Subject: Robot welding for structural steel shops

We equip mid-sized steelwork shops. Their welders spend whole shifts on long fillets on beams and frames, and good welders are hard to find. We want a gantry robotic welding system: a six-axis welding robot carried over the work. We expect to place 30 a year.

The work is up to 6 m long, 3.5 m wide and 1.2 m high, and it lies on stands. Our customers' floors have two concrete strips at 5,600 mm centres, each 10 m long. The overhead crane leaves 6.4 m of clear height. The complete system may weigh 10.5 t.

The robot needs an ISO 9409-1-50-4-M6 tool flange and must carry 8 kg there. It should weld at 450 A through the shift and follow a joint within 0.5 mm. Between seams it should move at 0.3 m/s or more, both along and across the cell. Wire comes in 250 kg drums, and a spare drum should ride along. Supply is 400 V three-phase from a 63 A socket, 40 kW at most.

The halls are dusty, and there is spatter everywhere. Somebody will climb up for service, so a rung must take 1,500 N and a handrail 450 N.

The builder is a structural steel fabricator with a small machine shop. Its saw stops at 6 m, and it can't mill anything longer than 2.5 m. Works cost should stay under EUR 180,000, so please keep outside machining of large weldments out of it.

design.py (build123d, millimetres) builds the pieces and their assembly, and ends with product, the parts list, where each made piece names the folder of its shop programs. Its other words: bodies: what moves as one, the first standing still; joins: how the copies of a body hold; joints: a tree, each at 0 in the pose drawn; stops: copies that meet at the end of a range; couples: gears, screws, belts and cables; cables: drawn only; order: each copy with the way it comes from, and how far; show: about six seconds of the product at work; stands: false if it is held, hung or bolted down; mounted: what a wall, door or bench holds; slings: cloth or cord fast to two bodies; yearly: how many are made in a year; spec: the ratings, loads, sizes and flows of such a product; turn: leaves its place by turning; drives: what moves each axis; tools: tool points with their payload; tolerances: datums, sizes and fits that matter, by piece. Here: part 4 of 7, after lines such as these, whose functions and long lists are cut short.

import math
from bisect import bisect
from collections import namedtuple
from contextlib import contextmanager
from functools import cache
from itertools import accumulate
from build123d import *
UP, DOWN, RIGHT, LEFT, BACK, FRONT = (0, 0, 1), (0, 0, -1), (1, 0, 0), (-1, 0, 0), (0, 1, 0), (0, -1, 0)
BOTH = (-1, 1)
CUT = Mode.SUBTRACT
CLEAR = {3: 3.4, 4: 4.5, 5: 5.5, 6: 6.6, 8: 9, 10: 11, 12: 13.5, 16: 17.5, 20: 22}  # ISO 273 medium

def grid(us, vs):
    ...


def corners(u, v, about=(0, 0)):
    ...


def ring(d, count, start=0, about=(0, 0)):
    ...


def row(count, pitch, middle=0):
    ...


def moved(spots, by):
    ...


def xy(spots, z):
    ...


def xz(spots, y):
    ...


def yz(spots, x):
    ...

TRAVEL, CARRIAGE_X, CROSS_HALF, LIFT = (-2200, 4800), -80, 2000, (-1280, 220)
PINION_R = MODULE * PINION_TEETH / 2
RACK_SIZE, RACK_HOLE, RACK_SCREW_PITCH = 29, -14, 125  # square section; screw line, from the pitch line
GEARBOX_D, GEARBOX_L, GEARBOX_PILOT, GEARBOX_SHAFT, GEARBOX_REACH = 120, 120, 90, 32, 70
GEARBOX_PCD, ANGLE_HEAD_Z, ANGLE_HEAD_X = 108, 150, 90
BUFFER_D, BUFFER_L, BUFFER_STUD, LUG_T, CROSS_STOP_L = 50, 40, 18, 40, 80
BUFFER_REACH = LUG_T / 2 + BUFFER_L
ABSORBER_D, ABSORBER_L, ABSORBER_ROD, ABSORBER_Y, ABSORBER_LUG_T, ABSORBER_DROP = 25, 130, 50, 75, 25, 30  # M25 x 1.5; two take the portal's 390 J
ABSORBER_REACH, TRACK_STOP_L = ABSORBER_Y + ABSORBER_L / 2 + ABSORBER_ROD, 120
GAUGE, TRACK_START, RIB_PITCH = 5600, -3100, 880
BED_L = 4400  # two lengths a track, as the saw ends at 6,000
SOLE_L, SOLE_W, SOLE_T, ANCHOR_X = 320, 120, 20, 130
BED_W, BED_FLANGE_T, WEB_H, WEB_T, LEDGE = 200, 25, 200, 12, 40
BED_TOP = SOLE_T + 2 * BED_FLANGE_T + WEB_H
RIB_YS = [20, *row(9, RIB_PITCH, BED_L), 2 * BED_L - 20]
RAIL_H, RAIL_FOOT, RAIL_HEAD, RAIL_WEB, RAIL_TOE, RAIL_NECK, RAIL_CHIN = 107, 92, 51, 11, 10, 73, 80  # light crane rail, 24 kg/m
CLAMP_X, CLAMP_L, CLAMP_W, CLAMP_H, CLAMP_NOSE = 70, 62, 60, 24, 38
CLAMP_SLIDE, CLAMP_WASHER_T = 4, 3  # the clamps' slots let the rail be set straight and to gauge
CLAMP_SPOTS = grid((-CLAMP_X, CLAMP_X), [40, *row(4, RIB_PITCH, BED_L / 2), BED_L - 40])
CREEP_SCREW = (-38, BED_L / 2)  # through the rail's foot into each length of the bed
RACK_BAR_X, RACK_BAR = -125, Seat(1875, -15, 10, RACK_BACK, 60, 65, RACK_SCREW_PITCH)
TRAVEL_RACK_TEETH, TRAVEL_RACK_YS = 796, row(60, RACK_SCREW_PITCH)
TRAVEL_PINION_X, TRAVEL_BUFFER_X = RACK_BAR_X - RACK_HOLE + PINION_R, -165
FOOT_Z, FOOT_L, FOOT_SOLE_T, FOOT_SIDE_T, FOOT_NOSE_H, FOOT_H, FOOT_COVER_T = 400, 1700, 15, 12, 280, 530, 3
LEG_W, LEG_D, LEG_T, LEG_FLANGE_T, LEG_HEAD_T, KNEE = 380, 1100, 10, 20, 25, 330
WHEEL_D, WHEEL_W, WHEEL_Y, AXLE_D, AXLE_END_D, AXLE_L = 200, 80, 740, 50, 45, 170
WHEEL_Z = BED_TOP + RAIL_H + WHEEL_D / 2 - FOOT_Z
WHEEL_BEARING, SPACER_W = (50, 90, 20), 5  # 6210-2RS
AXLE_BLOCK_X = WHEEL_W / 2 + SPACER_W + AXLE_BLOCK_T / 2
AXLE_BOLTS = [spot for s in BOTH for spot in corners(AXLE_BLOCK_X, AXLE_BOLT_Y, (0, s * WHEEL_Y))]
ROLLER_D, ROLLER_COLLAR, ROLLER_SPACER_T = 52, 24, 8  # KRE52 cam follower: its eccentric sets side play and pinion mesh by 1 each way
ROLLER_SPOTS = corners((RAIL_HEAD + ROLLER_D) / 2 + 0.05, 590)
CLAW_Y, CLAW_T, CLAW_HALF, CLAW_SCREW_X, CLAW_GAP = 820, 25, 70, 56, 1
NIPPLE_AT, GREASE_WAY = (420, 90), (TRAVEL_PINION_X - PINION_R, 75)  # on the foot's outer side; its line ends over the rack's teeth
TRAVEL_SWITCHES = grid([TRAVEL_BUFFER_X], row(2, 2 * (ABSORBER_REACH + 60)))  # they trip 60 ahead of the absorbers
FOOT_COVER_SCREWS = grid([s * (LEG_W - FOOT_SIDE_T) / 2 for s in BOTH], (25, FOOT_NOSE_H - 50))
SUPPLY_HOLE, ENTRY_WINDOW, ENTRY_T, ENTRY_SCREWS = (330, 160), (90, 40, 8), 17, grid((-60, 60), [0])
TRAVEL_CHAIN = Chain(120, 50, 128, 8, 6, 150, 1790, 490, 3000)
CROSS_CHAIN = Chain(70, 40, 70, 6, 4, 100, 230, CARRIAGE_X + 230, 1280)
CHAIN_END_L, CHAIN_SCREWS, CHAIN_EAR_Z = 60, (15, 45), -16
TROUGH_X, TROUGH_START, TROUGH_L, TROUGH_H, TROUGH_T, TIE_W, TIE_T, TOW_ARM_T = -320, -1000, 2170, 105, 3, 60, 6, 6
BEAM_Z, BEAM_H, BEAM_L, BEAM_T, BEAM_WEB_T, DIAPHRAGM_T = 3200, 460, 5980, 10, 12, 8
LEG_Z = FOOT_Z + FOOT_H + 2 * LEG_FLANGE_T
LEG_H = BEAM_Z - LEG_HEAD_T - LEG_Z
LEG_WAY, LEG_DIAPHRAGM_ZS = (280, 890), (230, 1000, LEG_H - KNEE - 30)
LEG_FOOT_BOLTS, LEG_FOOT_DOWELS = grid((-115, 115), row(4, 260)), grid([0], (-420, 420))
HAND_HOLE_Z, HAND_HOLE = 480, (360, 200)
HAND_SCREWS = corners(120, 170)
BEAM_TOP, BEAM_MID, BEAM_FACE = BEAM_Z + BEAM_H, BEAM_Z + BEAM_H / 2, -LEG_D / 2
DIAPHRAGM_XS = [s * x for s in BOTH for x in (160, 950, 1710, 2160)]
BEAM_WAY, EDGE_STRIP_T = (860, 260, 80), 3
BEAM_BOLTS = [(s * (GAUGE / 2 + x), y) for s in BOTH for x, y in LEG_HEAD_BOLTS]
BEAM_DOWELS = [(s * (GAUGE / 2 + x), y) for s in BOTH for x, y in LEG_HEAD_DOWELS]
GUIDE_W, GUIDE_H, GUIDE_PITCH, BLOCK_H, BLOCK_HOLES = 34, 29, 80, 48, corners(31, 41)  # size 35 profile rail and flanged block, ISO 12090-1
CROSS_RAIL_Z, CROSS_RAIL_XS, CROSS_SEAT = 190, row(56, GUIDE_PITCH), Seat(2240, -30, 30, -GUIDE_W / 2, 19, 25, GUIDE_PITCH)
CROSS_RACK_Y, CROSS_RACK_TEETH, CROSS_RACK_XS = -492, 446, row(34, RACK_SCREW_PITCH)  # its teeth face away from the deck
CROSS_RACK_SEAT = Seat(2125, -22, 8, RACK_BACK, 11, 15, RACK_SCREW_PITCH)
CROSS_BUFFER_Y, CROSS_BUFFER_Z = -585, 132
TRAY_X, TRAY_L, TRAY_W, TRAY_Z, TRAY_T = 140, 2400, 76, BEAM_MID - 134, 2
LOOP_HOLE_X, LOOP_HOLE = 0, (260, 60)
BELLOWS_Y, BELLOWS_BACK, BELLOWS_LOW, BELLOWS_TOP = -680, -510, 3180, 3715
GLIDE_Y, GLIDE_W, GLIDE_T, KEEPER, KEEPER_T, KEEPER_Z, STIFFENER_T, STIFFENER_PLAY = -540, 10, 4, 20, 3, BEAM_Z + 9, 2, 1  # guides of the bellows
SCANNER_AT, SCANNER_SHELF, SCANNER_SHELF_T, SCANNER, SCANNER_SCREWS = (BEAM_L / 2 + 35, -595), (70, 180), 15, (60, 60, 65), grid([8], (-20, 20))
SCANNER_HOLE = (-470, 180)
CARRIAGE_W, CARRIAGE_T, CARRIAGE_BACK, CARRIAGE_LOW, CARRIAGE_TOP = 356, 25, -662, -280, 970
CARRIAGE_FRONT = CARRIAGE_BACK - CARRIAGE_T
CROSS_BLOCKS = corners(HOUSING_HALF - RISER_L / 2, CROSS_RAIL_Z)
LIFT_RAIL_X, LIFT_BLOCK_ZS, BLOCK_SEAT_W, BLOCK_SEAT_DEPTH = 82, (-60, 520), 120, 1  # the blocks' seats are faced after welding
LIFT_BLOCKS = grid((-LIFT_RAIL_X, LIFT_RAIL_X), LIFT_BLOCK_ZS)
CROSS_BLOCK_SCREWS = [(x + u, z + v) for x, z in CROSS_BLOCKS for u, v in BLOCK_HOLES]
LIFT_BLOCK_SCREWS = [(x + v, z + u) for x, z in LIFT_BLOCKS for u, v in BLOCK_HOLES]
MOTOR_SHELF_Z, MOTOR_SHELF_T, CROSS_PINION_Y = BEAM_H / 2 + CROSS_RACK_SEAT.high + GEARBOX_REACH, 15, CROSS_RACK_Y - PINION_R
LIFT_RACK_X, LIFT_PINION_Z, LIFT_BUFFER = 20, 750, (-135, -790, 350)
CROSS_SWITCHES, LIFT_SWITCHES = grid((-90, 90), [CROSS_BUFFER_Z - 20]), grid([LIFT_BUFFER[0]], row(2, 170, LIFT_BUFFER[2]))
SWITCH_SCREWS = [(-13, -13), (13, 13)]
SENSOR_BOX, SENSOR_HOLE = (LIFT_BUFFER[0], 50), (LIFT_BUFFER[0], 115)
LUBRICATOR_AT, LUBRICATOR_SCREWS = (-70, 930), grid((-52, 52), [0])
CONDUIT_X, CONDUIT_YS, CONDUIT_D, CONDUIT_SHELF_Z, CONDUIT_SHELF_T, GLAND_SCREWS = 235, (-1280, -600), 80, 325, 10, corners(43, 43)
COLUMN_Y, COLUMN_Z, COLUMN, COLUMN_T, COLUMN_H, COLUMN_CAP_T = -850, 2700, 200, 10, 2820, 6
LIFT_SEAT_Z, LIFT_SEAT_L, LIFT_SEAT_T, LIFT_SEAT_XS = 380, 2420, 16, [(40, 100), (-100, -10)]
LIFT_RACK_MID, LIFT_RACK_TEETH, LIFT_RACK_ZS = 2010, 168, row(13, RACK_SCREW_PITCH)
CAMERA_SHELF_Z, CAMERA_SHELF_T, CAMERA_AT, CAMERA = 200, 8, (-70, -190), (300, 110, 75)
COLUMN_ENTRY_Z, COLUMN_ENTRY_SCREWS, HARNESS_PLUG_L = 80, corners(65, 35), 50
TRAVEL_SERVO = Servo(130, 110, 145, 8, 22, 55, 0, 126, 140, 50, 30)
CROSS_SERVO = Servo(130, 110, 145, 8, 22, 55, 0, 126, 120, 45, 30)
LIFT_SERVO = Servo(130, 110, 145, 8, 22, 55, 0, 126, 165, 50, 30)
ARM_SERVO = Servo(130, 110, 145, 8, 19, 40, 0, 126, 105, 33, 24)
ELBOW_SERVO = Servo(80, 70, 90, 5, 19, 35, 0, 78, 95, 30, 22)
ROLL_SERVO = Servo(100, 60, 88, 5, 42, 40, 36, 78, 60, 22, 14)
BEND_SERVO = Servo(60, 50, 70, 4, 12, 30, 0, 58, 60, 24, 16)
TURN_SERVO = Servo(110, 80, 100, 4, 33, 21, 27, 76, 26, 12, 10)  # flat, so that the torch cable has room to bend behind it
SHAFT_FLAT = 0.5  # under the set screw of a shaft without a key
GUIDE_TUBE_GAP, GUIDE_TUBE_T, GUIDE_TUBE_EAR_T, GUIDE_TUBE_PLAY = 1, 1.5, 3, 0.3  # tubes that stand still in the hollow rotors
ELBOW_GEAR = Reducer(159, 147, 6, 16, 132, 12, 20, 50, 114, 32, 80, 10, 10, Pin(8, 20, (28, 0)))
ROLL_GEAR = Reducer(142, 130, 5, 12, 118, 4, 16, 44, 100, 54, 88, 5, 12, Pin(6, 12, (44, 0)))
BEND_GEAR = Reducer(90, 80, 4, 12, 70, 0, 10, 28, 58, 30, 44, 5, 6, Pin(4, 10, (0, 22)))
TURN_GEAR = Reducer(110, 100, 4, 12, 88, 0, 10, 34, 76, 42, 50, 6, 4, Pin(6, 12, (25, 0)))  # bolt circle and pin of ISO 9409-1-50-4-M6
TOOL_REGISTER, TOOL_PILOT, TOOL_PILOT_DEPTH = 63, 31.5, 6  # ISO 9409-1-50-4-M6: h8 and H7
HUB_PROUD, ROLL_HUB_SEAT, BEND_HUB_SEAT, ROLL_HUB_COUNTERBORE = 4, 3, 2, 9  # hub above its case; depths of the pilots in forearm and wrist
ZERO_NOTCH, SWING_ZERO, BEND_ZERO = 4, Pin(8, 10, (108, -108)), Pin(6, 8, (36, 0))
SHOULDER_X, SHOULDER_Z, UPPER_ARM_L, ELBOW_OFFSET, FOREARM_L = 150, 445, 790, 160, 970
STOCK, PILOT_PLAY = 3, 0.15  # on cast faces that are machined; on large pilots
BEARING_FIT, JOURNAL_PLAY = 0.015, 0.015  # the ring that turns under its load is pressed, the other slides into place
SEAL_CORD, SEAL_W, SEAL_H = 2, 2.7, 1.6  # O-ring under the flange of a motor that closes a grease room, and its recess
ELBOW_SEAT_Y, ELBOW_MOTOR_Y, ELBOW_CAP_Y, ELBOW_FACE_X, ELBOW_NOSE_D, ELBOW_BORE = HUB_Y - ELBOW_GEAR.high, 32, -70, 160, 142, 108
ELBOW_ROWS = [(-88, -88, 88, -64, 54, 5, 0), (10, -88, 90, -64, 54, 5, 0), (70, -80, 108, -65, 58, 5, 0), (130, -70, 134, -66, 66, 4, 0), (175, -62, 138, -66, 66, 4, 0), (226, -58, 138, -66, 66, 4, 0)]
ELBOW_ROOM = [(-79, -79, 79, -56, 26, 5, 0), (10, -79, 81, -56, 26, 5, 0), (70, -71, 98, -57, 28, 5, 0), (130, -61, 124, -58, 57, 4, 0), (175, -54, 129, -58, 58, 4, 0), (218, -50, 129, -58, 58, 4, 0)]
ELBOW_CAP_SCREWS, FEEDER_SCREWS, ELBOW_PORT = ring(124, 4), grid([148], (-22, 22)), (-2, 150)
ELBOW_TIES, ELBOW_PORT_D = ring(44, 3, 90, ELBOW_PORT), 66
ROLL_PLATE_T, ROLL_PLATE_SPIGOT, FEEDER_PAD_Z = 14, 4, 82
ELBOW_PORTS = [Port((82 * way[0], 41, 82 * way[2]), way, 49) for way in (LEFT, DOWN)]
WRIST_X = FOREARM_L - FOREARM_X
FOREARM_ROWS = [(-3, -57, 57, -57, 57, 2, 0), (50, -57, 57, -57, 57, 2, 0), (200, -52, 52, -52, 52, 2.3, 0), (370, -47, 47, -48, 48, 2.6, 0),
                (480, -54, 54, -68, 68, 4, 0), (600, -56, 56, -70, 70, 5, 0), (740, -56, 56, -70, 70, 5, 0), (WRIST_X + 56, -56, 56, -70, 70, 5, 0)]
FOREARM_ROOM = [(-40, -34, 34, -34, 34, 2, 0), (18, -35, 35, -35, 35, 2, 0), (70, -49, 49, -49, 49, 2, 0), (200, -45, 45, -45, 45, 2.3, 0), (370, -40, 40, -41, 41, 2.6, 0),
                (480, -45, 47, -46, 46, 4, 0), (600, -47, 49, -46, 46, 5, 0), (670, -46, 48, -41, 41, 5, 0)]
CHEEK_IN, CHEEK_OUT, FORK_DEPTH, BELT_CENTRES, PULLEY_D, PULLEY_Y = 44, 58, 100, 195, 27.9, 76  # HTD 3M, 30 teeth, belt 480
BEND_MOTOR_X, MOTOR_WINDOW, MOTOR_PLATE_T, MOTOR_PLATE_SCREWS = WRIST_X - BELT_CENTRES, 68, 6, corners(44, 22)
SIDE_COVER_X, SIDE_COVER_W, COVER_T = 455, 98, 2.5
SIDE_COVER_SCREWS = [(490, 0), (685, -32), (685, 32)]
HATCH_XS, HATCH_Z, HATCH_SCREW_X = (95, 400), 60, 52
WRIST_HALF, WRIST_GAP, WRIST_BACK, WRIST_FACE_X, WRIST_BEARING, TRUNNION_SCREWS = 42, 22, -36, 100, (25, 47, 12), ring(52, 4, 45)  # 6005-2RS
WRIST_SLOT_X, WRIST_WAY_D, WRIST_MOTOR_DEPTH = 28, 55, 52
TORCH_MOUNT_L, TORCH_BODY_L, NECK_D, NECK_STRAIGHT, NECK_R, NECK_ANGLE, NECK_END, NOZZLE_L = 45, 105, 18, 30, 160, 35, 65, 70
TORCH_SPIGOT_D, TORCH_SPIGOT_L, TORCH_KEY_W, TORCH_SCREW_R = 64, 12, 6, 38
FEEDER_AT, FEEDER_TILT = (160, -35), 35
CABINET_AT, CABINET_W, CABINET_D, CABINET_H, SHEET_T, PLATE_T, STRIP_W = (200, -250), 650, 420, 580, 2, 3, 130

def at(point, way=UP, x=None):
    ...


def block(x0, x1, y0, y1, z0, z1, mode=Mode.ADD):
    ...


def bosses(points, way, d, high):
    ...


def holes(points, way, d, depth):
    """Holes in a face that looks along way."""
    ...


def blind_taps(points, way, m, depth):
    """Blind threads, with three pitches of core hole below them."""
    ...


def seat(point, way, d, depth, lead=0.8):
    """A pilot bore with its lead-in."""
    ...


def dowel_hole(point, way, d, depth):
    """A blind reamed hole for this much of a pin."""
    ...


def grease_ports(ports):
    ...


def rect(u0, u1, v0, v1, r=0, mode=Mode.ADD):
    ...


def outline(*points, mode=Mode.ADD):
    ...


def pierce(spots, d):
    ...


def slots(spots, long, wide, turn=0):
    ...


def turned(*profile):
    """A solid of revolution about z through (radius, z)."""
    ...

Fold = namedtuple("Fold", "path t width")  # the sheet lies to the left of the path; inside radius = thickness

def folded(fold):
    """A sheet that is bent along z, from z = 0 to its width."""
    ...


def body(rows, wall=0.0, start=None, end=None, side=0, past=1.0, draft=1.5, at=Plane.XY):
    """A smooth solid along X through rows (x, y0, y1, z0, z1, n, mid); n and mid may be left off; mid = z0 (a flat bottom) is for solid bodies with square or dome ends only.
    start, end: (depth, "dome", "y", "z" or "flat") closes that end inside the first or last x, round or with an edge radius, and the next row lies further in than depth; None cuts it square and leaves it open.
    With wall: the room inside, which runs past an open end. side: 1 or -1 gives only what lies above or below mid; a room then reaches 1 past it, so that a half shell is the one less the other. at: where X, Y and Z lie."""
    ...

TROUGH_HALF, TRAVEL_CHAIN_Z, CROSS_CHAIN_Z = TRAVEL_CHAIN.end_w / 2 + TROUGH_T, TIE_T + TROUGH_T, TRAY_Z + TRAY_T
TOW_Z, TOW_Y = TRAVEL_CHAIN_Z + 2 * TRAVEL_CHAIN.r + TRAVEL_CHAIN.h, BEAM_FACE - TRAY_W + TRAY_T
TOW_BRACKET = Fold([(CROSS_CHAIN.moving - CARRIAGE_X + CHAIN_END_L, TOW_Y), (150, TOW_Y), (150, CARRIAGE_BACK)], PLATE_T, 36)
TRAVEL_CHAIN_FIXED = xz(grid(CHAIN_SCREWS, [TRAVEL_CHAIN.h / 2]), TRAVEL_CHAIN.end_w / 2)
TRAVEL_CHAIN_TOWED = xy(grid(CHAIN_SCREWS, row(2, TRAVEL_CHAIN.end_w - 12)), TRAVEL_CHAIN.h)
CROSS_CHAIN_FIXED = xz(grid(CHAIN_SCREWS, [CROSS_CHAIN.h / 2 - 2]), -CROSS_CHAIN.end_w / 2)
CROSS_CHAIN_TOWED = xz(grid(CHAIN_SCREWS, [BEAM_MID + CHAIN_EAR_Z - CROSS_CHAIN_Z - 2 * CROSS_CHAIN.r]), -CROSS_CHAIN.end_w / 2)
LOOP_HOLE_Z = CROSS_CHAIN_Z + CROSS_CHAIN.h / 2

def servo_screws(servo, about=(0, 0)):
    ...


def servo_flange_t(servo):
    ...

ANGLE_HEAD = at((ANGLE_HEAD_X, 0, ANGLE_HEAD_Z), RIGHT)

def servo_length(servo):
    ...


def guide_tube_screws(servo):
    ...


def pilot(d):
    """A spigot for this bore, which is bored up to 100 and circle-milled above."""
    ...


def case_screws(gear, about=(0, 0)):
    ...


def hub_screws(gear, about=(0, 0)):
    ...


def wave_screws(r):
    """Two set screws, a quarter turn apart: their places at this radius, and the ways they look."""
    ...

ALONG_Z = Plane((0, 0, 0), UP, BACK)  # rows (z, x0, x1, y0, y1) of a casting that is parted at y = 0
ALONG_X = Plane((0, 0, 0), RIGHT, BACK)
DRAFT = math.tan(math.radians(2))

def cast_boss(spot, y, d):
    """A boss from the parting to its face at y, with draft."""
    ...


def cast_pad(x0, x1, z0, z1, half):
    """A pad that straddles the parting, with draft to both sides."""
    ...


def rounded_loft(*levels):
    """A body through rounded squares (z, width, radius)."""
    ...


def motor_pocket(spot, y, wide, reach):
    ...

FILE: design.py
def elbow_skin(stock=0):
    nose = ELBOW_NOSE_D / 2
    with BuildPart() as p:
        add(body(ELBOW_ROWS, start=(88, "z"), end=(30, "flat"), draft=2, at=ALONG_Z))
        with BuildSketch(Plane.YZ):
            top = ELBOW_ROWS[-1][0] - 0.5
            outline((0, top), (90, top - 90 * DRAFT), (0, top + 30), (-90, top - 90 * DRAFT))
        extrude(amount=200, both=True, mode=CUT)
        with Locations(at((0, 0, ELBOW_OFFSET), RIGHT, UP)):
            add(turned((0, 40), (nose - 14, 40), (nose, 85), (nose, ELBOW_FACE_X + stock), (0, ELBOW_FACE_X + 2 * stock)))
        cast_boss((0, 0), ELBOW_SEAT_Y + stock, 164 - 2 * stock * DRAFT)
        cast_boss((0, 0), ELBOW_CAP_Y - stock, 140 - 2 * stock * DRAFT)
        add(cast_pad(110, ELBOW_FACE_X - 3, FEEDER_PAD_Z - 2, 115, 34))
        if not stock:
            block(136, 170, -40, 40, FEEDER_PAD_Z - 10, FEEDER_PAD_Z, CUT)
    return p.part


def elbow_core():
    with BuildPart() as p:
        add(body(ELBOW_ROOM, start=(79, "z"), end=(22, "flat"), draft=2, at=ALONG_Z))
        add(motor_pocket((0, 0), ELBOW_MOTOR_Y - STOCK, ELBOW_SERVO.flange + 14, 140))
        bosses([(40, 0, ELBOW_OFFSET)], RIGHT, ELBOW_BORE - 5, 170)
        bosses(xz([ELBOW_PORT], 0), BACK, ELBOW_PORT_D, 105)  # way in for the cables
    return p.part


def make_elbow_housing():
    with BuildPart() as p:
        add(elbow_skin())
        add(elbow_core(), mode=CUT)
        add(motor_pocket((0, 0), ELBOW_MOTOR_Y, ELBOW_SERVO.flange + 12, STOCK), mode=CUT)
        holes(xz(ELBOW_TIES, 0), BACK, CLEAR[6], 80)
        seat((0, ELBOW_SEAT_Y, 0), BACK, ELBOW_GEAR.barrel, ELBOW_GEAR.spigot + 1)
        blind_taps(xz(case_screws(ELBOW_GEAR), ELBOW_SEAT_Y), BACK, 6, 13)
        holes([(0, ELBOW_MOTOR_Y, 0)], FRONT, ELBOW_SERVO.pilot, 18)
        holes([(0, ELBOW_MOTOR_Y, 0)], FRONT, ELBOW_SERVO.pilot + 2 * SEAL_W, SEAL_H)
        blind_taps(xz(servo_screws(ELBOW_SERVO), ELBOW_MOTOR_Y), FRONT, 5, 9)
        blind_taps(xz(ELBOW_CAP_SCREWS, ELBOW_CAP_Y), FRONT, 4, 10)
        seat((ELBOW_FACE_X, 0, ELBOW_OFFSET), RIGHT, ELBOW_BORE, 6)
        blind_taps([(ELBOW_FACE_X, y, ELBOW_OFFSET + z) for y, z in case_screws(ROLL_GEAR)], RIGHT, 5, 13)
        grease_ports(ELBOW_PORTS)
        blind_taps(xy(FEEDER_SCREWS, FEEDER_PAD_Z), DOWN, 6, 12)
    return p.part


def make_elbow_grommet():
    r = ELBOW_PORT_D / 2
    return turned((r - 2, -15), (r - 0.5, -15), (r + 0.6, -13), (r + 0.6, 0), (r + 4, 0), (r + 3, 3), (r - 2, 3))


def make_elbow_motor_cap():
    with BuildPart() as p:
        bosses([(0, 0, 0)], UP, 140, 4)
        add(rounded_loft((4, 108, 26), (62, 102, 26), (74, 80, 18)))
        add(rounded_loft((0, 102, 23), (60, 96, 23), (71, 76, 16)), mode=CUT)
        holes(xy(ELBOW_CAP_SCREWS, 4), UP, CLEAR[4], 4)
    return p.part


ROLL_PLATE_BORE = pilot(ROLL_GEAR.barrel) + 0.03  # turned to the reducer's spigot


def make_roll_plate():
    r, spigot, back = ELBOW_NOSE_D / 2, pilot(ELBOW_BORE) / 2, -ROLL_PLATE_SPIGOT
    bore, case, front = ROLL_SERVO.pilot / 2, ROLL_PLATE_BORE / 2, ROLL_PLATE_T
    floor = front - ROLL_GEAR.spigot - 1
    with BuildPart() as p:
        add(turned((bore + 0.5, back), (spigot - 0.5, back), (spigot, back + 0.5), (spigot, 0), (r, 0), (r, front - 1), (r - 1, front),
                   (case + 0.5, front), (case, front - 0.5), (case, floor), (bore, floor), (bore, back + 0.5)))
        holes(xy(case_screws(ROLL_GEAR), front), UP, CLEAR[5], front)
        holes(xy(servo_screws(ROLL_SERVO), back), DOWN, 5, floor - back)
    return p.part


def forearm_skin(stock=0):
    with BuildPart() as p:
        add(body(FOREARM_ROWS, end=(56, "z"), draft=2, at=ALONG_X))
        for x in HATCH_XS:
            add(cast_pad(x - 64, x + 64, 30, HATCH_Z + 2, 24))
        block(-stock, FOREARM_L, -CHEEK_OUT - stock, CHEEK_OUT + stock, -100, HATCH_Z + 3 * stock, Mode.INTERSECT)
        if stock:
            with BuildSketch():
                outline((0.1 - stock, 0), (1.5 - stock, 70), (-20, 70), (-20, -70), (1.5 - stock, -70))
            extrude(amount=70, both=True, mode=CUT)
    return p.part


def forearm_core():
    with BuildPart() as p:
        add(body(FOREARM_ROOM, at=ALONG_X))
        with BuildSketch():
            rect(WRIST_X - FORK_DEPTH, WRIST_X + 90, -CHEEK_IN, CHEEK_IN, 6)
        extrude(amount=85, both=True)
        with BuildSketch(Plane.XZ):
            with Locations((BEND_MOTOR_X, 0)):
                RectangleRounded(MOTOR_WINDOW, MOTOR_WINDOW, 8)
        extrude(amount=90, both=True)
        with BuildSketch():
            with Locations(*grid(HATCH_XS, [0])):
                SlotOverall(80, 28)
        extrude(amount=90)
    return p.part


def make_forearm():
    wrist = (WRIST_X, 0)
    with BuildPart() as p:
        add(forearm_skin())
        add(forearm_core(), mode=CUT)
        seat((0, 0, 0), LEFT, ROLL_GEAR.hub, ROLL_HUB_SEAT)
        blind_taps(yz(hub_screws(ROLL_GEAR), ROLL_HUB_SEAT), LEFT, 5, 13)
        dowel_hole((ROLL_HUB_SEAT, *ROLL_GEAR.pin.at), LEFT, ROLL_GEAR.pin.d, ROLL_GEAR.pin.length / 2)
        block(0, ROLL_HUB_SEAT, 0, CHEEK_OUT, -ZERO_NOTCH / 2, ZERO_NOTCH / 2, CUT)
        holes(xz(moved([BEND_ZERO.at], wrist), -CHEEK_OUT), FRONT, BEND_ZERO.d, CHEEK_OUT - CHEEK_IN)
        seat((WRIST_X, CHEEK_OUT, 0), BACK, BEND_GEAR.barrel, 20)
        seat((WRIST_X, -CHEEK_OUT, 0), FRONT, 40, 20)
        holes(xz(case_screws(BEND_GEAR, wrist), CHEEK_OUT), BACK, 4, CHEEK_OUT - CHEEK_IN)
        holes([(WRIST_X + x, -CHEEK_OUT, z) for x, z in TRUNNION_SCREWS], FRONT, 4, CHEEK_OUT - CHEEK_IN)
        blind_taps([(BEND_MOTOR_X + x, CHEEK_OUT, z) for x, z in MOTOR_PLATE_SCREWS], BACK, 4, 7.5)
        for s in BOTH:
            blind_taps(xz(SIDE_COVER_SCREWS, s * CHEEK_OUT), (0, s, 0), 4, 7.5)
        blind_taps([(x + s * HATCH_SCREW_X, 0, HATCH_Z) for x in HATCH_XS for s in BOTH], UP, 4, 7.5)
    return p.part


def side_cover(deep):
    end = WRIST_X + SIDE_COVER_W / 2
    with BuildPart() as p:
        with BuildSketch():
            with Locations(((SIDE_COVER_X + end) / 2, 0)):
                SlotOverall(end - SIDE_COVER_X, SIDE_COVER_W)
        extrude(amount=deep)
        fillet(p.edges().group_by(Axis.Z)[-1], 10)
        offset(amount=-COVER_T, openings=p.faces().sort_by(Axis.Z)[0])
        bosses(xy(SIDE_COVER_SCREWS, 0), UP, 13, deep - 1)
        holes(xy(SIDE_COVER_SCREWS, deep), UP, 9, deep - 6)
        holes(xy(SIDE_COVER_SCREWS, deep), UP, CLEAR[4], deep)
    return p.part


def make_belt_cover():
    return side_cover(35)


def make_cable_cover():
    with BuildPart() as p:
        add(side_cover(28))
        with BuildSketch(Plane.XY.offset(28)):
            with Locations((535, 0), (595, 0), (660, 0)):
                SlotOverall(48, 34)
        extrude(amount=-1.2, mode=CUT)
    return p.part


def make_forearm_hatch():
    with BuildPart() as p:
        with BuildSketch():
            SlotOverall(140, 46)
        extrude(amount=14)
        fillet(p.edges().group_by(Axis.Z)[-1], 9)
        with BuildSketch():
            SlotOverall(88, 34)
        extrude(amount=9, mode=CUT)
        holes(xy(grid((-HATCH_SCREW_X, HATCH_SCREW_X), [0]), 14), UP, 9, 8)
        holes(xy(grid((-HATCH_SCREW_X, HATCH_SCREW_X), [0]), 14), UP, CLEAR[4], 14)
    return p.part


def make_bend_motor_plate():
    with BuildPart() as p:
        with BuildSketch():
            RectangleRounded(106, 72, 10)
            pierce([(0, 0)], BEND_SERVO.pilot + 0.4)
            pierce(servo_screws(BEND_SERVO), 4)
            slots(MOTOR_PLATE_SCREWS, 7.5, CLEAR[4])  # to tension the belt
        extrude(amount=MOTOR_PLATE_T)
    return p.part


def make_wrist_housing():
    with BuildPart() as p:
        with BuildSketch(Plane.XZ) as s:
            rect(WRIST_BACK, WRIST_FACE_X, -WRIST_HALF, WRIST_HALF)
            fillet(s.vertices().group_by(Axis.X)[0], 34)
        extrude(amount=WRIST_HALF, both=True)
        block(WRIST_BACK, WRIST_SLOT_X, -WRIST_GAP, WRIST_GAP, -WRIST_HALF, WRIST_HALF, CUT)
        holes([(WRIST_FACE_X, 0, 0)], RIGHT, WRIST_WAY_D, WRIST_FACE_X - WRIST_SLOT_X + 1)
        seat((WRIST_FACE_X, 0, 0), RIGHT, TURN_SERVO.body, WRIST_MOTOR_DEPTH)
        blind_taps(yz(servo_screws(TURN_SERVO), WRIST_FACE_X), RIGHT, 4, 11)
        seat((0, WRIST_HALF, 0), BACK, BEND_GEAR.hub, BEND_HUB_SEAT, 0.5)
        blind_taps(xz(hub_screws(BEND_GEAR), WRIST_HALF - BEND_HUB_SEAT), BACK, 5, 13.5)
        dowel_hole(*xz([BEND_GEAR.pin.at], WRIST_HALF - BEND_HUB_SEAT), BACK, BEND_GEAR.pin.d, BEND_GEAR.pin.length / 2)
        dowel_hole(*xz([BEND_ZERO.at], -WRIST_HALF), FRONT, BEND_ZERO.d, BEND_ZERO.length)
        seat((0, -WRIST_HALF, 0), FRONT, WRIST_BEARING[1] - BEARING_FIT, WRIST_BEARING[2], 0.5)
        holes([(0, -WRIST_HALF, 0)], FRONT, 38, WRIST_HALF - WRIST_GAP)
    return p.part


def make_wrist_trunnion():
    cheek, journal = CHEEK_OUT - CHEEK_IN, (WRIST_BEARING[0] - JOURNAL_PLAY) / 2
    shoulder = CHEEK_OUT - WRIST_HALF
    end = shoulder + WRIST_BEARING[2]
    with BuildPart() as p:
        add(turned((8, -4), (31, -4), (31, 0), (19.98, 0), (19.98, cheek - 1), (19, cheek), (15, cheek), (15, shoulder), (journal, shoulder), (journal, end - 0.5), (journal - 0.5, end), (8, end)))
        holes(xy(TRUNNION_SCREWS, 0), UP, CLEAR[4], 4)
    return p.part


def torch_screws(r, z):
    return [((s * r, 0, z - TORCH_SPIGOT_L / 2), (s, 0, 0)) for s in BOTH]


def make_crash_mount():
    spigot, bore, top = pilot(TOOL_PILOT) / 2, TORCH_SPIGOT_D / 2, TORCH_MOUNT_L
    with BuildPart() as p:
        add(turned((12, -3), (spigot - 0.5, -3), (spigot, -2.5), (spigot, 0), (36, 0), (42, 6), (42, top - 1), (41, top), (bore, top), (bore, 8), (12, 8)))
        holes(xy(hub_screws(TURN_GEAR), 8), UP, CLEAR[6], 8)
        holes([(-TURN_GEAR.pin.at[0], 0, 8)], UP, TURN_GEAR.pin.d, 8)
        block(-TORCH_KEY_W / 2, TORCH_KEY_W / 2, -bore - 3.3, 0, top - TORCH_SPIGOT_L - 1, top, CUT)
        for point, way in torch_screws(42, top):
            holes([point], way, 9.5, 42 - TORCH_SCREW_R)
            holes([point], way, CLEAR[5], 12)
        block(-15, 15, 38, 46, 8, 40)
        holes([(0, 46, 16), (0, 46, 32)], BACK, 4, 10)
    return p.part


def make_torch_body():
    """It plugs into the mount, where a key sets the way that the neck points."""
    r, back, key = pilot(TORCH_SPIGOT_D) / 2, -TORCH_SPIGOT_L, TORCH_KEY_W / 2 - 0.01
    with BuildPart() as p:
        add(turned((0, back), (r - 0.5, back), (r, back + 0.5), (r, 0), (37, 0), (37, 40), (30, 75), (18, TORCH_BODY_L), (NECK_D / 2, TORCH_BODY_L), (NECK_D / 2, TORCH_BODY_L - 30), (0, TORCH_BODY_L - 30)))
        block(-key, key, -r - 3, 0, back, 0)
        for point, way in torch_screws(r, 0):
            holes([point], way, 5, 10)
    return p.part


NECK_TIP = Pos(NECK_R, 0, NECK_STRAIGHT) * Rot(0, NECK_ANGLE, 0) * Pos(-NECK_R, 0, NECK_END)


def make_torch_neck():
    with BuildPart() as p:
        with BuildLine(Plane.XZ):
            root = Line((0, -30), (0, NECK_STRAIGHT))
            bend = JernArc(root @ 1, root % 1, NECK_R, -NECK_ANGLE)
            Line(bend @ 1, bend @ 1 + (bend % 1) * NECK_END)
        with BuildSketch(Plane.XY.offset(-30)):
            Circle(NECK_D / 2)
            pierce([(0, 0)], 8)
        sweep()
    return p.part


def make_gas_nozzle():
    return turned((NECK_D / 2, -15), (12, -15), (12, NOZZLE_L - 25), (9, NOZZLE_L), (7.5, NOZZLE_L), (NECK_D / 2, NOZZLE_L - 25))


def make_contact_tip():
    return turned((0.7, -10), (4, -10), (4, 0), (5, 0), (5, NOZZLE_L - 12), (2.5, NOZZLE_L), (0.7, NOZZLE_L))


def make_seam_camera():
    with BuildPart() as p:
        block(-20, 20, 0, 32, 44, 115)
        fillet(p.edges().filter_by(Axis.Z), 4)
        block(-15, 15, 0, 4, 8, 44)
        holes([(0, 4, 16), (0, 4, 32)], BACK, CLEAR[4], 4)
        holes([(0, 16, 115)], UP, 22, 3)
    return p.part


FEEDER_WAY = (-math.sin(math.radians(FEEDER_TILT)), -math.cos(math.radians(FEEDER_TILT)))
FEEDER_BRACKET = Fold([(FEEDER_AT[0] + 110 * FEEDER_WAY[0], FEEDER_AT[1] + 110 * FEEDER_WAY[1]), FEEDER_AT, (176, FEEDER_PAD_Z), (138, FEEDER_PAD_Z)], 6, 70)
FEEDER_FACE = Plane((*FEEDER_AT, FEEDER_BRACKET.width / 2), (*FEEDER_WAY, 0), (-FEEDER_WAY[1], FEEDER_WAY[0], 0))
FEEDER_BOLTS = grid((35, 90), [0])


def make_feeder_bracket():
    with BuildPart() as p:
        add(folded(FEEDER_BRACKET))
        holes([(x, FEEDER_PAD_Z, FEEDER_BRACKET.width / 2 + y) for x, y in FEEDER_SCREWS], BACK, CLEAR[6], FEEDER_BRACKET.t)
        with Locations(FEEDER_FACE):
            holes(xy(FEEDER_BOLTS, 0), UP, CLEAR[6], FEEDER_BRACKET.t)
    return p.part


def make_wire_feeder():
    with BuildPart() as p:
        with BuildSketch(Plane.XZ) as s:
            outline((-15, 0), (145, 0), (145, 42), (30, 70), (-15, 50))
            fillet(s.vertices(), 8)
        extrude(amount=42, both=True)
        bosses([(50, -42, 32)], FRONT, 50, 10)
        holes(xy(FEEDER_BOLTS, 0), DOWN, 6, 14)
    return p.part


# ---------------------------------------------------------------- where each copy goes, in the order of assembly

PLACES, BODIES, JOINS, ORDER, JOINTS, COUPLES, DRIVES, STOPS, MOUNTED = {}, {"ground": []}, [], [], [], [], [], [], []
BENCHES = [ORDER]
WORLD = Location()


def spot_of(frame, point=(0, 0, 0)):
    return [round(v, 3) for v in (frame * Pos(*point)).position]


def way_of(frame, way=UP):
    return [round(v, 6) for v in (frame * Pos(*way)).position - frame.position]


def lay(piece, places, link):
    """Names the copies at these places, on that link."""
    places, known = places if isinstance(places, list) else [places], PLACES.setdefault(piece, [])
    names = [f"{piece}-{len(known) + k + 1}" for k in range(len(places))]
    known += places
    BODIES.setdefault(link, []).extend(names)
    return names


def step(names, way=None, travel=60):
    """way: a direction, or a list of straight moves from the place outward."""
    BENCHES[-1].append({"put": names, **({"path": way} if way and isinstance(way[0], tuple) else {"from": list(way), "travel": travel} if way else {})})
    return names


def put(piece, places, link, way=None, travel=60):
    return step(lay(piece, places, link), way, travel)


@contextmanager
def aside(name, way, travel=100):
    BENCHES.append([])
    yield
    steps = BENCHES.pop()
    BENCHES[-1].append({"group": name, "steps": steps})
    step(["@" + name], way, travel)


def fasten(piece, frame, points, way, link, reach=30):
    """Screws or dowels that go into a face that looks along way. Screws without a lock nut take medium threadlocker."""
    length = float(piece.rpartition("x")[2])
    return put(piece, [frame * at(p, way) for p in points], link, way_of(frame, way), length + reach)


def join(these, those, how="weld"):
    """Welds are MAG fillet welds."""
    JOINS.extend([a, b, how] for a in these for b in those)
    return these


def pair(these, those, how="weld"):
    JOINS.extend([a, b, how] for a, b in zip(these, those))
    return these


def hinge(name, on, frame, moves=None, **more):
    JOINTS.append({"name": name, "type": "hinge", "on": on, "moves": moves or name, "at": spot_of(frame), "axis": way_of(frame), **more})


def slide(name, on, moves, point, way, stroke, **more):
    JOINTS.append({"name": name, "type": "slide", "on": on, "moves": moves, "at": list(point), "axis": list(way), "range": list(stroke), **more})


def facing(x, y, z, turn=0):
    """A plate that stands across y and is drawn in x and z."""
    return Pos(x, y, z) * Rot(0, 0, turn) * Rot(90, 0, 0)


def sideways(x, y, z):
    """A plate that stands across x and is drawn in y and z."""
    return at((x, y, z), RIGHT)


def servo_motor(name, frame, link, rotor):
    stator, shaft = lay(f"{name} stator", frame, link), lay(f"{name} rotor", frame, rotor)
    step(stator + shaft + lay(f"{name} brake", frame, link) + lay(f"{name} encoder", frame, link))
    hinge(rotor, link, frame)
    return stator + shaft


def geared_motor(name, servo, frame, link, rotor, gear, gap, reach=30):
    """A motor with the reducer's first gear on its shaft, screwed to its seat."""
    hub = frame * at((0, 0, -gap), DOWN)
    with aside(f"{rotor} set", way_of(frame), reach + 100):
        motor = servo_motor(name, frame, link, rotor)
        if servo in (ARM_SERVO, ELBOW_SERVO):
            put(f"{name} motor seal", frame * Pos(0, 0, -SEAL_H / 2), link, way_of(hub), 50)
        first = put(gear, hub, rotor, way_of(hub), 50)
        fasten("Set screw M5x5", hub, [(-servo.shaft / 2 - 5, 0, 8)], LEFT, rotor)
    fasten({ARM_SERVO: "Screw M8x20", ELBOW_SERVO: "Screw M5x14"}.get(servo, "Screw M8x25"), frame, xy(servo_screws(servo), servo_flange_t(servo)), UP, link, reach)
    return motor, first


def rack_drive(name, axis, motor_name, servo, rack_frame, rack_copy, along, link, wall, ratio, rating, reach=30):
    """Servo, planetary reducer and pinion, at this distance along the rack."""
    frame = rack_frame * Pos(PINION_R, along, GEARBOX_REACH)
    shaft = frame * Rot(0, 0, math.degrees(along / PINION_R))
    box, wheel, rotor = "Lift gearbox" if servo is LIFT_SERVO else "Gearbox", f"{name} pinion", f"{name} rotor"
    with aside(f"{name} reducer", way_of(frame), reach + 200):
        case, output = lay(f"{box} case", frame, link), lay(f"{box} output", shaft, wheel)
        step(case + output)
        pinion = join(put(f"{motor_name} pinion", shaft * Pos(0, 0, -GEARBOX_REACH), wheel, way_of(frame, DOWN), 40), output, "press")
    fasten(f"Screw M8x{wall + 15}", frame, xy(ring(GEARBOX_PCD, 4, 45), -wall), DOWN, link)
    hinge(wheel, link, frame)
    motor_face = frame * (ANGLE_HEAD if servo is LIFT_SERVO else Pos(0, 0, GEARBOX_L))
    motor, sun = geared_motor(motor_name, servo, motor_face, link, rotor, "Lift gearbox input" if servo is LIFT_SERVO else "Gearbox sun", 15, reach)
    sense = -1 if servo is LIFT_SERVO else 1
    sense *= Vector(way_of(rack_frame, BACK)).dot(Vector(next(j["axis"] for j in JOINTS if j["name"] == axis)))
    COUPLES.append({"follows": wheel, "drive": axis, "ratio": sense * math.degrees(1 / PINION_R), "between": [pinion[0], rack_copy]})
    COUPLES.append({"follows": rotor, "drive": wheel, "ratio": ratio, "between": sun + output, "unit": True})
    DRIVES.append({"joint": axis, "by": motor, "brake": True, **rating})


def buffered_lug(piece, frame, reach, link, to, way):
    join(put(piece, frame, link, way), to)
    return [frame * at((0, reach, s * LUG_T / 2), (0, 0, s)) for s in BOTH]


def buffers(places, link):
    return [put("Buffer", p, link, way_of(p), BUFFER_STUD + 3)[0] for p in places]


def through_bolts(screw, nut_piece, frame, spots, head, grip, link):
    """Screws through thin sheet, with their heads at this height and lock nuts behind."""
    fasten(screw, frame, xy(spots, head), UP, link)
    put(nut_piece, [frame * at(p, DOWN) for p in xy(spots, head - grip)], link, way_of(frame, DOWN), 16)


def hollow_motor(name, servo, frame, wave_frame, link, screw):
    """A hollow motor with the wave generator on its shaft and the guide tube through it."""
    rotor = f"{name.lower()} rotor"
    motor = servo_motor(name, frame, link, rotor)
    wave = put(f"{name} wave generator", wave_frame, rotor, way_of(frame, DOWN), 30)
    for k, flat in enumerate((0, SHAFT_FLAT)):
        point, way = wave_screws(servo.shaft / 2 - flat + screw)[k]
        fasten(f"Set screw M{screw}x{screw}", wave_frame, [point], way, rotor)
    put(f"{name} guide tube", frame, link, way_of(frame), 180)
    fasten("Screw M3x8", frame, xy(guide_tube_screws(servo), servo_length(servo) + GUIDE_TUBE_EAR_T), UP, link)
    return motor, wave


def hub_dowel(gear, frame, hub, link):
    d, length, spot = gear.pin
    join(fasten(f"Dowel {d}x{length}", frame, [(*spot, gear.high - length / 2)], UP, link), hub, "press")


def grease_plugs(ports, frame, link):
    for port in ports:
        put("Grease plug", frame * at(port.at, port.way), link, way_of(frame, port.way), 20)


slide("travel", "ground", "portal", (0, 0, BED_TOP + RAIL_H), BACK, TRAVEL)
slide("cross", "portal", "carriage", (CARRIAGE_X, BEAM_FACE, BEAM_MID), RIGHT, (-CROSS_HALF - CARRIAGE_X, CROSS_HALF - CARRIAGE_X), after={"swing": -90})
slide("lift", "carriage", "column", (CARRIAGE_X, COLUMN_Y, BEAM_MID), UP, LIFT)
TRACK_MID = TRACK_START + BED_L
TRAVEL_RACK = Pos(RACK_BAR_X - RACK_HOLE, TRACK_MID, BED_TOP + RACK_BAR.high)
TRAVEL_RUN = Pos(TROUGH_X - GAUGE / 2, 0, TRAVEL_CHAIN_Z) * Rot(0, 0, 90)
CROSS_RUN = Pos(0, TOW_Y + CROSS_CHAIN.end_w / 2, CROSS_CHAIN_Z)
TRAVEL_ENDS, CROSS_ENDS = ([run * Pos(chain.fixed, 0, 0), run * Pos(chain.moving, 0, 2 * chain.r)] for run, chain in ((TRAVEL_RUN, TRAVEL_CHAIN), (CROSS_RUN, CROSS_CHAIN)))
SIDE_NAME = {-1: "left", 1: "right"}


def build_trough(soles):
    g = "ground"
    for start in row(3, TROUGH_L, TROUGH_START + TROUGH_L):
        ribs = [y for y in soles if start < TRACK_START + y < start + TROUGH_L]
        ties = pair(put("Trough tie", [Pos(-GAUGE / 2, TRACK_START + y, 0) for y in ribs], g, LEFT), [soles[y] for y in ribs])
        join(put("Chain trough", facing(TROUGH_X - GAUGE / 2, start + TROUGH_L, TIE_T), g, UP), ties)
    put("Travel chain end", TRAVEL_ENDS[0], g, UP, 80)
    fasten("Button screw M6x12", TRAVEL_ENDS[0] * Pos(0, TROUGH_T, 0), TRAVEL_CHAIN_FIXED, BACK, g)


def build_track(side):
    t, g = Pos(side * GAUGE / 2, TRACK_START, 0), "ground"
    lengths, web_z = [t * Pos(0, y, 0) for y in (0, BED_L)], SOLE_T + BED_FLANGE_T
    soles = put("Sole plate", [t * Pos(0, y, 0) for y in RIB_YS], g, UP)
    MOUNTED.extend(soles)
    webs, tops = [], []
    for k, length in enumerate(lengths):
        flange = join(put("Bed flange", length * Pos(0, 0, SOLE_T), g, UP), soles[5 * k:5 * k + 6])
        webs += join(put("Bed web", length * Pos(0, 0, web_z), g, UP), flange)
        tops += join(put("Rear bed top" if k else "Bed top", length * Pos(0, 0, web_z + WEB_H), g, UP), webs[k:] + tops)
    for s in BOTH:
        ribs = put("Bed rib", [t * facing(s * WEB_T / 2, y, web_z, 90 - 90 * s) for y in RIB_YS], g, (s, 0, 0), 150)
        pair(ribs, [webs[y > BED_L] for y in RIB_YS])
    if side < 0:
        build_trough(dict(zip(RIB_YS, soles)))
    ends = [t * Pos(-BED_W / 2 - LEDGE, end + s * (ABSORBER_REACH + TRACK_STOP_L / 2) - TRACK_START, BED_TOP) for s, end in zip(BOTH, TRAVEL)]
    stops = pair(put("Track stop", ends, g, LEFT), tops)
    put("Crane rail", t * Pos(0, 0, BED_TOP), g, UP, 120)
    put("Screw M8x25", [length * Pos(*CREEP_SCREW, BED_TOP + RAIL_TOE) for length in lengths], g, UP, 130)
    clamps = [length * Pos(x, y, BED_TOP) * Rot(0, 0, 180 * (x < 0)) for length in lengths for x, y in CLAMP_SPOTS]
    put("Rail clamp", clamps, g, UP, 120)
    put("Clamp washer", [c * Pos(0, 0, CLAMP_H) for c in clamps], g, UP, 120)
    put("Bolt M16x45", [c * Pos(0, 0, CLAMP_H + CLAMP_WASHER_T) for c in clamps], g, UP, 140)
    for y in row(4, RACK_BAR.length, BED_L):  # set with a gauge from the rail's head
        join(put("Rack bar", t * Pos(RACK_BAR_X, y, BED_TOP), g, UP), [tops[y > BED_L]], "glue")
    rack_frame = Pos(side * GAUGE / 2, 0, 0) * TRAVEL_RACK
    rack_copy = put("Travel rack", rack_frame, g, UP)
    fasten("Screw M8x100", rack_frame, xy(grid([RACK_HOLE], TRAVEL_RACK_YS), RACK_SIZE - 8), UP, g)
    return rack_frame, rack_copy[0], stops

def build_wheel(name, frame):
    link, inner = "portal", WHEEL_W / 2 - WHEEL_BEARING[2]
    ends = [frame * at((0, 0, 0), (s, 0, 0), (0, s, 0)) for s in BOTH]

    def bearing(end):
        rings = lay("Wheel bearing inner", end * Pos(0, 0, inner), link) + lay("Wheel bearing outer", end * Pos(0, 0, inner), name)
        return step(rings, way_of(end), 80)

    with aside(name + " set", UP, 200):
        put("Wheel axle", ends[0], link)
        first = bearing(ends[0])
        wheel = put("Wheel", ends[0], name, RIGHT, 140)
        for rings in (first, bearing(ends[1])):
            join(rings[1:], wheel, "press")
        for end in ends:
            put("Wheel spacer", end * Pos(0, 0, WHEEL_W / 2), link, way_of(end))
            put("Axle block", end * Pos(0, -WHEEL_Z, AXLE_BLOCK_X) * Rot(0, 180, 0), link, way_of(end))
        fasten("Set screw M8x16", frame, xy(grid((-AXLE_BLOCK_X, AXLE_BLOCK_X), [0]), AXLE_END_D / 2 + 15.98), UP, link)
    hinge(name, link, ends[0])
    return wheel[0]


def build_foot(side, rack_frame, rack_copy, stops):
    f, link, name = Pos(side * GAUGE / 2, 0, FOOT_Z), "portal", SIDE_NAME[side]
    with aside(name + " foot", UP, 200):
        sole = put("Foot sole", f, link)
        join(put("Travel lug", [f * at((TRAVEL_BUFFER_X, s * ABSORBER_Y, -FOOT_SOLE_T), BACK) for s in BOTH], link, DOWN), sole)
        sides = put("Foot supply side" if side < 0 else "Foot side", f * sideways(-LEG_W / 2, 0, 0), link, UP)
        sides = sides + put("Foot side" if side < 0 else "Foot ladder side", f * sideways(LEG_W / 2 - FOOT_SIDE_T, 0, 0), link, UP)
        join(sides, sole + put("Foot flange", f * Pos(0, 0, FOOT_H), link, UP))
        if side < 0:
            join(put("Tow arm", facing(-GAUGE / 2, TRAVEL_CHAIN.moving + CHAIN_END_L, 0), link, LEFT), sides[:1])
        put("Grease nipple", f * at((side * LEG_W / 2, *NIPPLE_AT), (side, 0, 0)), link, (side, 0, 0), 20)
        for s, end in zip(BOTH, ("front", "rear")):
            wheel = build_wheel(f"{name} {end} wheel", f * Pos(0, s * WHEEL_Y, WHEEL_Z))
            COUPLES.append({"follows": f"{name} {end} wheel", "drive": "travel", "between": [wheel, f"Crane rail-{1 + (side > 0)}"], "friction": True})
        fasten("Bolt M16x40", f, xy(AXLE_BOLTS, -FOOT_SOLE_T), DOWN, link)
        rack_drive(name + " travel", "travel", "Travel", TRAVEL_SERVO, rack_frame, rack_copy, -TRACK_MID, link, FOOT_SOLE_T, 20, dict(rated=4900, peak=11000, speed=370), FOOT_H - 60)
        for s, end, stop in zip(BOTH, TRAVEL, stops):
            axis = f * at((TRAVEL_BUFFER_X, s * ABSORBER_Y, -FOOT_SOLE_T - ABSORBER_DROP), (0, s, 0))
            STOPS.append({"joint": "travel", "at": end, "between": [put("Shock absorber", axis, link, (0, s, 0), 100)[0], stop]})
            put("Absorber nut", axis * Pos(0, 0, ABSORBER_LUG_T / 2), link, (0, s, 0), 110)
        put("Barrel switch", [f * Pos(*spot) for spot in TRAVEL_SWITCHES], link, UP)  # each foot homes on its own, which squares the portal
        if side < 0:
            entry = f * at((-LEG_W / 2, *SUPPLY_HOLE), LEFT)
            put("Cable entry gland", entry, link, LEFT)
            fasten("Screw M6x25", entry, xy(ENTRY_SCREWS, ENTRY_T), UP, link)
        for piece in ("Roller spacer", "Guide roller"):
            put(piece, [f * Pos(*spot, -FOOT_SOLE_T - ROLLER_SPACER_T) for spot in ROLLER_SPOTS], link, DOWN)
        put("Roller nut", [f * Pos(*spot) for spot in ROLLER_SPOTS], link, UP)
    for s in BOTH:
        put("Rail claw", facing(side * GAUGE / 2, s * CLAW_Y, BED_TOP), link, (0, s, 0), BED_L + s * TRACK_MID)
    fasten("Screw M12x35", f, xy(corners(CLAW_SCREW_X, CLAW_Y), 0), UP, link)
    if side < 0:
        put("Travel chain end", TRAVEL_ENDS[1], link, DOWN)
        fasten("Screw M6x16", TRAVEL_ENDS[1] * Pos(0, 0, TOW_ARM_T), TRAVEL_CHAIN_TOWED, UP, link)


def build_leg(side):
    leg, link, wall_y = Pos(side * GAUGE / 2, 0, LEG_Z) * Rot(0, 0, 90 - 90 * side), "portal", (LEG_D - LEG_T) / 2
    with aside(SIDE_NAME[side] + " leg", UP, 100):
        outer = put("Leg ladder wall" if side > 0 else "Leg outer wall", leg * sideways(LEG_W / 2 - LEG_T, 0, 0), link)
        ribs = join(put("Leg diaphragm", [leg * Pos(0, 0, z) for z in LEG_DIAPHRAGM_ZS], link, (-side, 0, 0)), outer)
        faces = put("Leg front" if side > 0 else "Pierced leg front", leg * facing(0, -side * wall_y, 0), link, FRONT)
        faces = join(faces + put("Leg back", leg * facing(0, side * wall_y, 0), link, BACK), outer + ribs)
        inner = join(put("Leg inner wall", leg * sideways(-LEG_W / 2, 0, 0), link, (-side, 0, 0), 400), faces)
        join(put("Knee plate", leg * at((-LEG_W / 2, 0, LEG_H - KNEE), (1, 0, 1), (-1, 0, 1)), link, UP, 400), faces)
        join(put("Leg flange", leg, link, DOWN), faces + outer + inner)
        join(put("Leg head", leg * Pos(0, 0, LEG_H), link, UP), faces + outer)
    count = 1 + (side > 0)
    join(fasten("Dowel 16x40", leg, xy(LEG_FOOT_DOWELS, -2 * LEG_FLANGE_T), UP, link), [f"Foot flange-{count}"], "press")
    fasten("Bolt M20x40", leg, xy(LEG_FOOT_BOLTS, -2 * LEG_FLANGE_T), DOWN, link)  # reached through the open ends of the foot
    foot = Pos(side * GAUGE / 2, 0, FOOT_Z)
    for s in BOTH:
        put("Foot cover", foot * Rot(0, 0, 90 - 90 * s) * sideways(-LEG_W / 2, 0, 0), link, (0, s, 0), 320)
        fasten("Button screw M6x12", foot, xz(FOOT_COVER_SCREWS, s * FOOT_L / 2), (0, s, 0), link)
    cover = facing(side * GAUGE / 2, LEG_D / 2, LEG_Z + HAND_HOLE_Z, 180)
    put("Hand hole cover", cover, link, BACK)
    fasten("Button screw M6x12", cover, xy(HAND_SCREWS, PLATE_T), UP, link)


CROSS_RACK = Pos(0, CROSS_RACK_Y, BEAM_TOP + CROSS_RACK_SEAT.high) * Rot(0, 0, -90)
SCANNER_FOOT = Pos(*SCANNER_AT, BELLOWS_TOP + SCANNER_SHELF_T)


def build_beam():
    link = "portal"
    with aside("beam", UP, 100):
        bottom = put("Beam bottom", Pos(0, 0, BEAM_Z), link)
        ribs = join(put("Beam diaphragm", [sideways(x, 0, BEAM_MID) for x in DIAPHRAGM_XS], link, UP), bottom)
        front = put("Beam front", facing(0, BEAM_FACE + BEAM_WEB_T, BEAM_MID), link, FRONT)
        webs = join(front + put("Beam back", facing(0, -BEAM_FACE, BEAM_MID), link, BACK), bottom + ribs)
        top = join(put("Beam top", Pos(0, 0, BEAM_TOP - BEAM_T), link, UP), webs)
        caps = join(put("Beam end", [sideways(x, 0, BEAM_MID) for x in row(2, BEAM_L + BEAM_T)], link, UP, 600), bottom + webs + top)
        join(put("Scanner shelf", SCANNER_FOOT * Pos(0, 0, -SCANNER_SHELF_T), link, UP), caps[1:])
        ends = [sideways(s * (CROSS_HALF + BUFFER_REACH + CROSS_STOP_L / 2), BEAM_FACE, BEAM_MID + CROSS_BUFFER_Z) for s in BOTH]
        stops = join(put("Cross stop", ends, link, FRONT), front)
        join(put("Cable tray", sideways(TRAY_X, BEAM_FACE, TRAY_Z), link, FRONT), front)
        toe = join(put("Toe plate", Pos(0, -BEAM_FACE, BEAM_TOP), link, UP), top)
        join(put("End toe plate", Pos(-BEAM_L / 2, 0, BEAM_TOP), link, LEFT), caps[:1] + toe)
        join(put("Bellows glide", Pos(0, GLIDE_Y, BEAM_TOP), link, UP), top)
        join(put("Bellows keeper", at((0, BEAM_FACE - KEEPER, KEEPER_Z), LEFT), link, FRONT, 150), bottom)
        join(put("Loop grommet", facing(LOOP_HOLE_X, BEAM_FACE, LOOP_HOLE_Z), link, FRONT, 20), front, "press")
        pair(put("Edge strip", [Pos(x, 0, BEAM_MID - BEAM_WAY[1] / 2) for x in DIAPHRAGM_XS], link, UP, 20), ribs, "clamp")  # reached through the windows below
        for s, cap in zip(BOTH, caps):
            join(put("Grommet", at((s * (BEAM_L / 2 + BEAM_T), SCANNER_HOLE[0], BEAM_MID + SCANNER_HOLE[1]), (s, 0, 0)), link, (s, 0, 0), 20), [cap], "press")
        for z in row(2, 2 * CROSS_RAIL_Z, BEAM_MID):
            for x in row(2, CROSS_SEAT.length):
                join(put("Cross rail seat", at((x, BEAM_FACE, z), FRONT, UP), link, FRONT), front, "glue")
            rail = facing(0, BEAM_FACE - CROSS_SEAT.high, z)
            blocks = [rail * Pos(CARRIAGE_X + x, 0, 0) for x, _ in CROSS_BLOCKS[::2]]
            put("Cross rail", rail, link, FRONT)
            fasten("Screw M8x50", rail, xy(grid(CROSS_RAIL_XS, [0]), GUIDE_H - 12), UP, link)
            put("Cross block", blocks, "carriage", LEFT, CROSS_SEAT.length + 200)
        for y in row(2, CROSS_RACK_SEAT.length):
            join(put("Cross rack seat", CROSS_RACK * Pos(RACK_HOLE, y, -CROSS_RACK_SEAT.high), link, UP), top, "glue")
        rack_copy = put("Cross rack", CROSS_RACK, link, UP)
        fasten("Screw M8x45", CROSS_RACK, xy(grid([RACK_HOLE], CROSS_RACK_XS), RACK_SIZE - 8), UP, link)
        put("Cross chain end", CROSS_ENDS[0], link, [(0, 0, 35), (0, -200, 0)])
        fasten("Button screw M4x8", CROSS_ENDS[0] * Pos(0, -TRAY_T, 0), CROSS_CHAIN_FIXED, FRONT, link)
        put("Deck scanner", SCANNER_FOOT, link, UP)
        fasten("Screw M5x25", SCANNER_FOOT, xy(SCANNER_SCREWS, -SCANNER_SHELF_T), DOWN, link)
    pair(fasten("Dowel 16x40", WORLD, xy(BEAM_DOWELS, BEAM_Z - LEG_HEAD_T), UP, link), [f"Leg head-{1 + (x > 0)}" for x, _ in BEAM_DOWELS], "press")
    put("Bolt M20x35", [Pos(x, y, BEAM_Z + BEAM_T) for x, y in BEAM_BOLTS], link, UP, BEAM_H + 60)
    return rack_copy[0], stops


CARRIAGE, COLUMN_FOOT = Pos(CARRIAGE_X, 0, BEAM_MID), Pos(CARRIAGE_X, COLUMN_Y, COLUMN_Z)
LIFT_SEAT_Y, LUBRICATOR = COLUMN / 2 + LIFT_SEAT_T, CARRIAGE * facing(LUBRICATOR_AT[0], CARRIAGE_BACK, LUBRICATOR_AT[1], 180)
LIFT_RACK = COLUMN_FOOT * at((LIFT_RACK_X, LIFT_SEAT_Y, LIFT_RACK_MID), BACK, LEFT)
COLUMN_ENTRY = COLUMN_FOOT * facing(0, -COLUMN / 2, COLUMN_ENTRY_Z)
GLANDS = [COLUMN_FOOT * Pos(CONDUIT_X, CONDUIT_YS[0] - COLUMN_Y, CAMERA_SHELF_Z + CAMERA_SHELF_T), CARRIAGE * Pos(CONDUIT_X, CONDUIT_YS[1], CONDUIT_SHELF_Z + CONDUIT_SHELF_T)]


def conduit_gland(piece, frame, link):
    put(piece, frame, link, UP)
    fasten("Screw M6x16", frame, xy(GLAND_SCREWS, 8), UP, link)


def build_carriage(rack_copy, stops):
    c, link = CARRIAGE, "carriage"
    with aside("carriage", FRONT, 500):
        plate = put("Carriage plate", c * facing(0, CARRIAGE_BACK, 0), link)
        join(put("Block riser", [c * at((x, CARRIAGE_BACK, z), BACK, (math.copysign(1, x), 0, 0)) for x, z in CROSS_BLOCKS], link, BACK), plate)
        shelf = join(put("Motor shelf", c * Pos(0, CROSS_PINION_Y, MOTOR_SHELF_Z), link, BACK), plate)
        ribs = join(put("Shelf rib", [c * sideways(x, CARRIAGE_BACK, MOTOR_SHELF_Z) for x in (-80, 80)], link, BACK, 150), plate + shelf)
        join(put("Conduit shelf", GLANDS[1] * Pos(0, 0, -CONDUIT_SHELF_T), link, BACK), plate + ribs[1:])
        join(put("Tow bracket", c * Pos(0, 0, CHAIN_EAR_Z - TOW_BRACKET.width / 2), link, BACK), plate)
        cross = buffered_lug("Cross lug", c * at((0, CARRIAGE_BACK, CROSS_BUFFER_Z), RIGHT, DOWN), CROSS_BUFFER_Y - CARRIAGE_BACK, link, plate, BACK)
        lift = buffered_lug("Lift lug", c * at((LIFT_BUFFER[0], CARRIAGE_FRONT, LIFT_BUFFER[2]), DOWN), CARRIAGE_FRONT - LIFT_BUFFER[1], link, plate, FRONT)
        put("Lift block", [c * at((x, CARRIAGE_FRONT + BLOCK_SEAT_DEPTH - BLOCK_H, z), BACK, UP) for x, z in LIFT_BLOCKS], link, FRONT)
        fasten("Screw M10x40", c, xz(LIFT_BLOCK_SCREWS, CARRIAGE_BACK), BACK, link)
        rack_drive("cross", "cross", "Cross", CROSS_SERVO, CROSS_RACK, rack_copy, CARRIAGE_X, link, MOTOR_SHELF_T, 20, dict(rated=3700, peak=10000, speed=370))
        for piece, spots, y, way in (("Sensor box", [SENSOR_BOX], CARRIAGE_BACK, BACK), ("Limit switch", CROSS_SWITCHES, CARRIAGE_BACK, BACK), ("Limit switch", LIFT_SWITCHES, CARRIAGE_FRONT, FRONT)):
            for point in xz(spots, y):
                put(piece, c * at(point, way), link, way, 6)
                fasten("Screw M5x25", c * at(point, way), xy(SWITCH_SCREWS, 10), UP, link)
        STOPS.extend({"joint": "cross", "at": s * CROSS_HALF - CARRIAGE_X, "between": [b, stop]} for s, b, stop in zip(BOTH, buffers(cross, link), stops))
        STOPS.extend({"joint": "lift", "at": end, "between": [b, f"Lift dog-{k + 1}"]} for k, (end, b) in enumerate(zip(LIFT, buffers(lift, link))))
    fasten("Screw M10x85", c, xz(CROSS_BLOCK_SCREWS, CARRIAGE_FRONT), FRONT, link)
    put("Cross chain tow end", CROSS_ENDS[1], link, [(80, 0, 0), (0, -200, 0)])
    fasten("Button screw M4x8", CROSS_ENDS[1] * Pos(0, -TOW_BRACKET.t, 0), CROSS_CHAIN_TOWED, FRONT, link)
    pinion_plane = LIFT_RACK * Pos(0, 0, BLOCK_H - BLOCK_SEAT_DEPTH + CARRIAGE_T - GEARBOX_REACH)
    rack_drive("lift", "lift", "Lift", LIFT_SERVO, pinion_plane, "Lift rack-1", BEAM_MID + LIFT_PINION_Z - COLUMN_Z - LIFT_RACK_MID, link, CARRIAGE_T, 40, dict(rated=8800, peak=14000, speed=280))
    conduit_gland("Upper conduit gland", GLANDS[1], link)
    put("Lubricator", LUBRICATOR, link, BACK)
    fasten("Screw M5x16", LUBRICATOR, xy(LUBRICATOR_SCREWS, 4), UP, link)
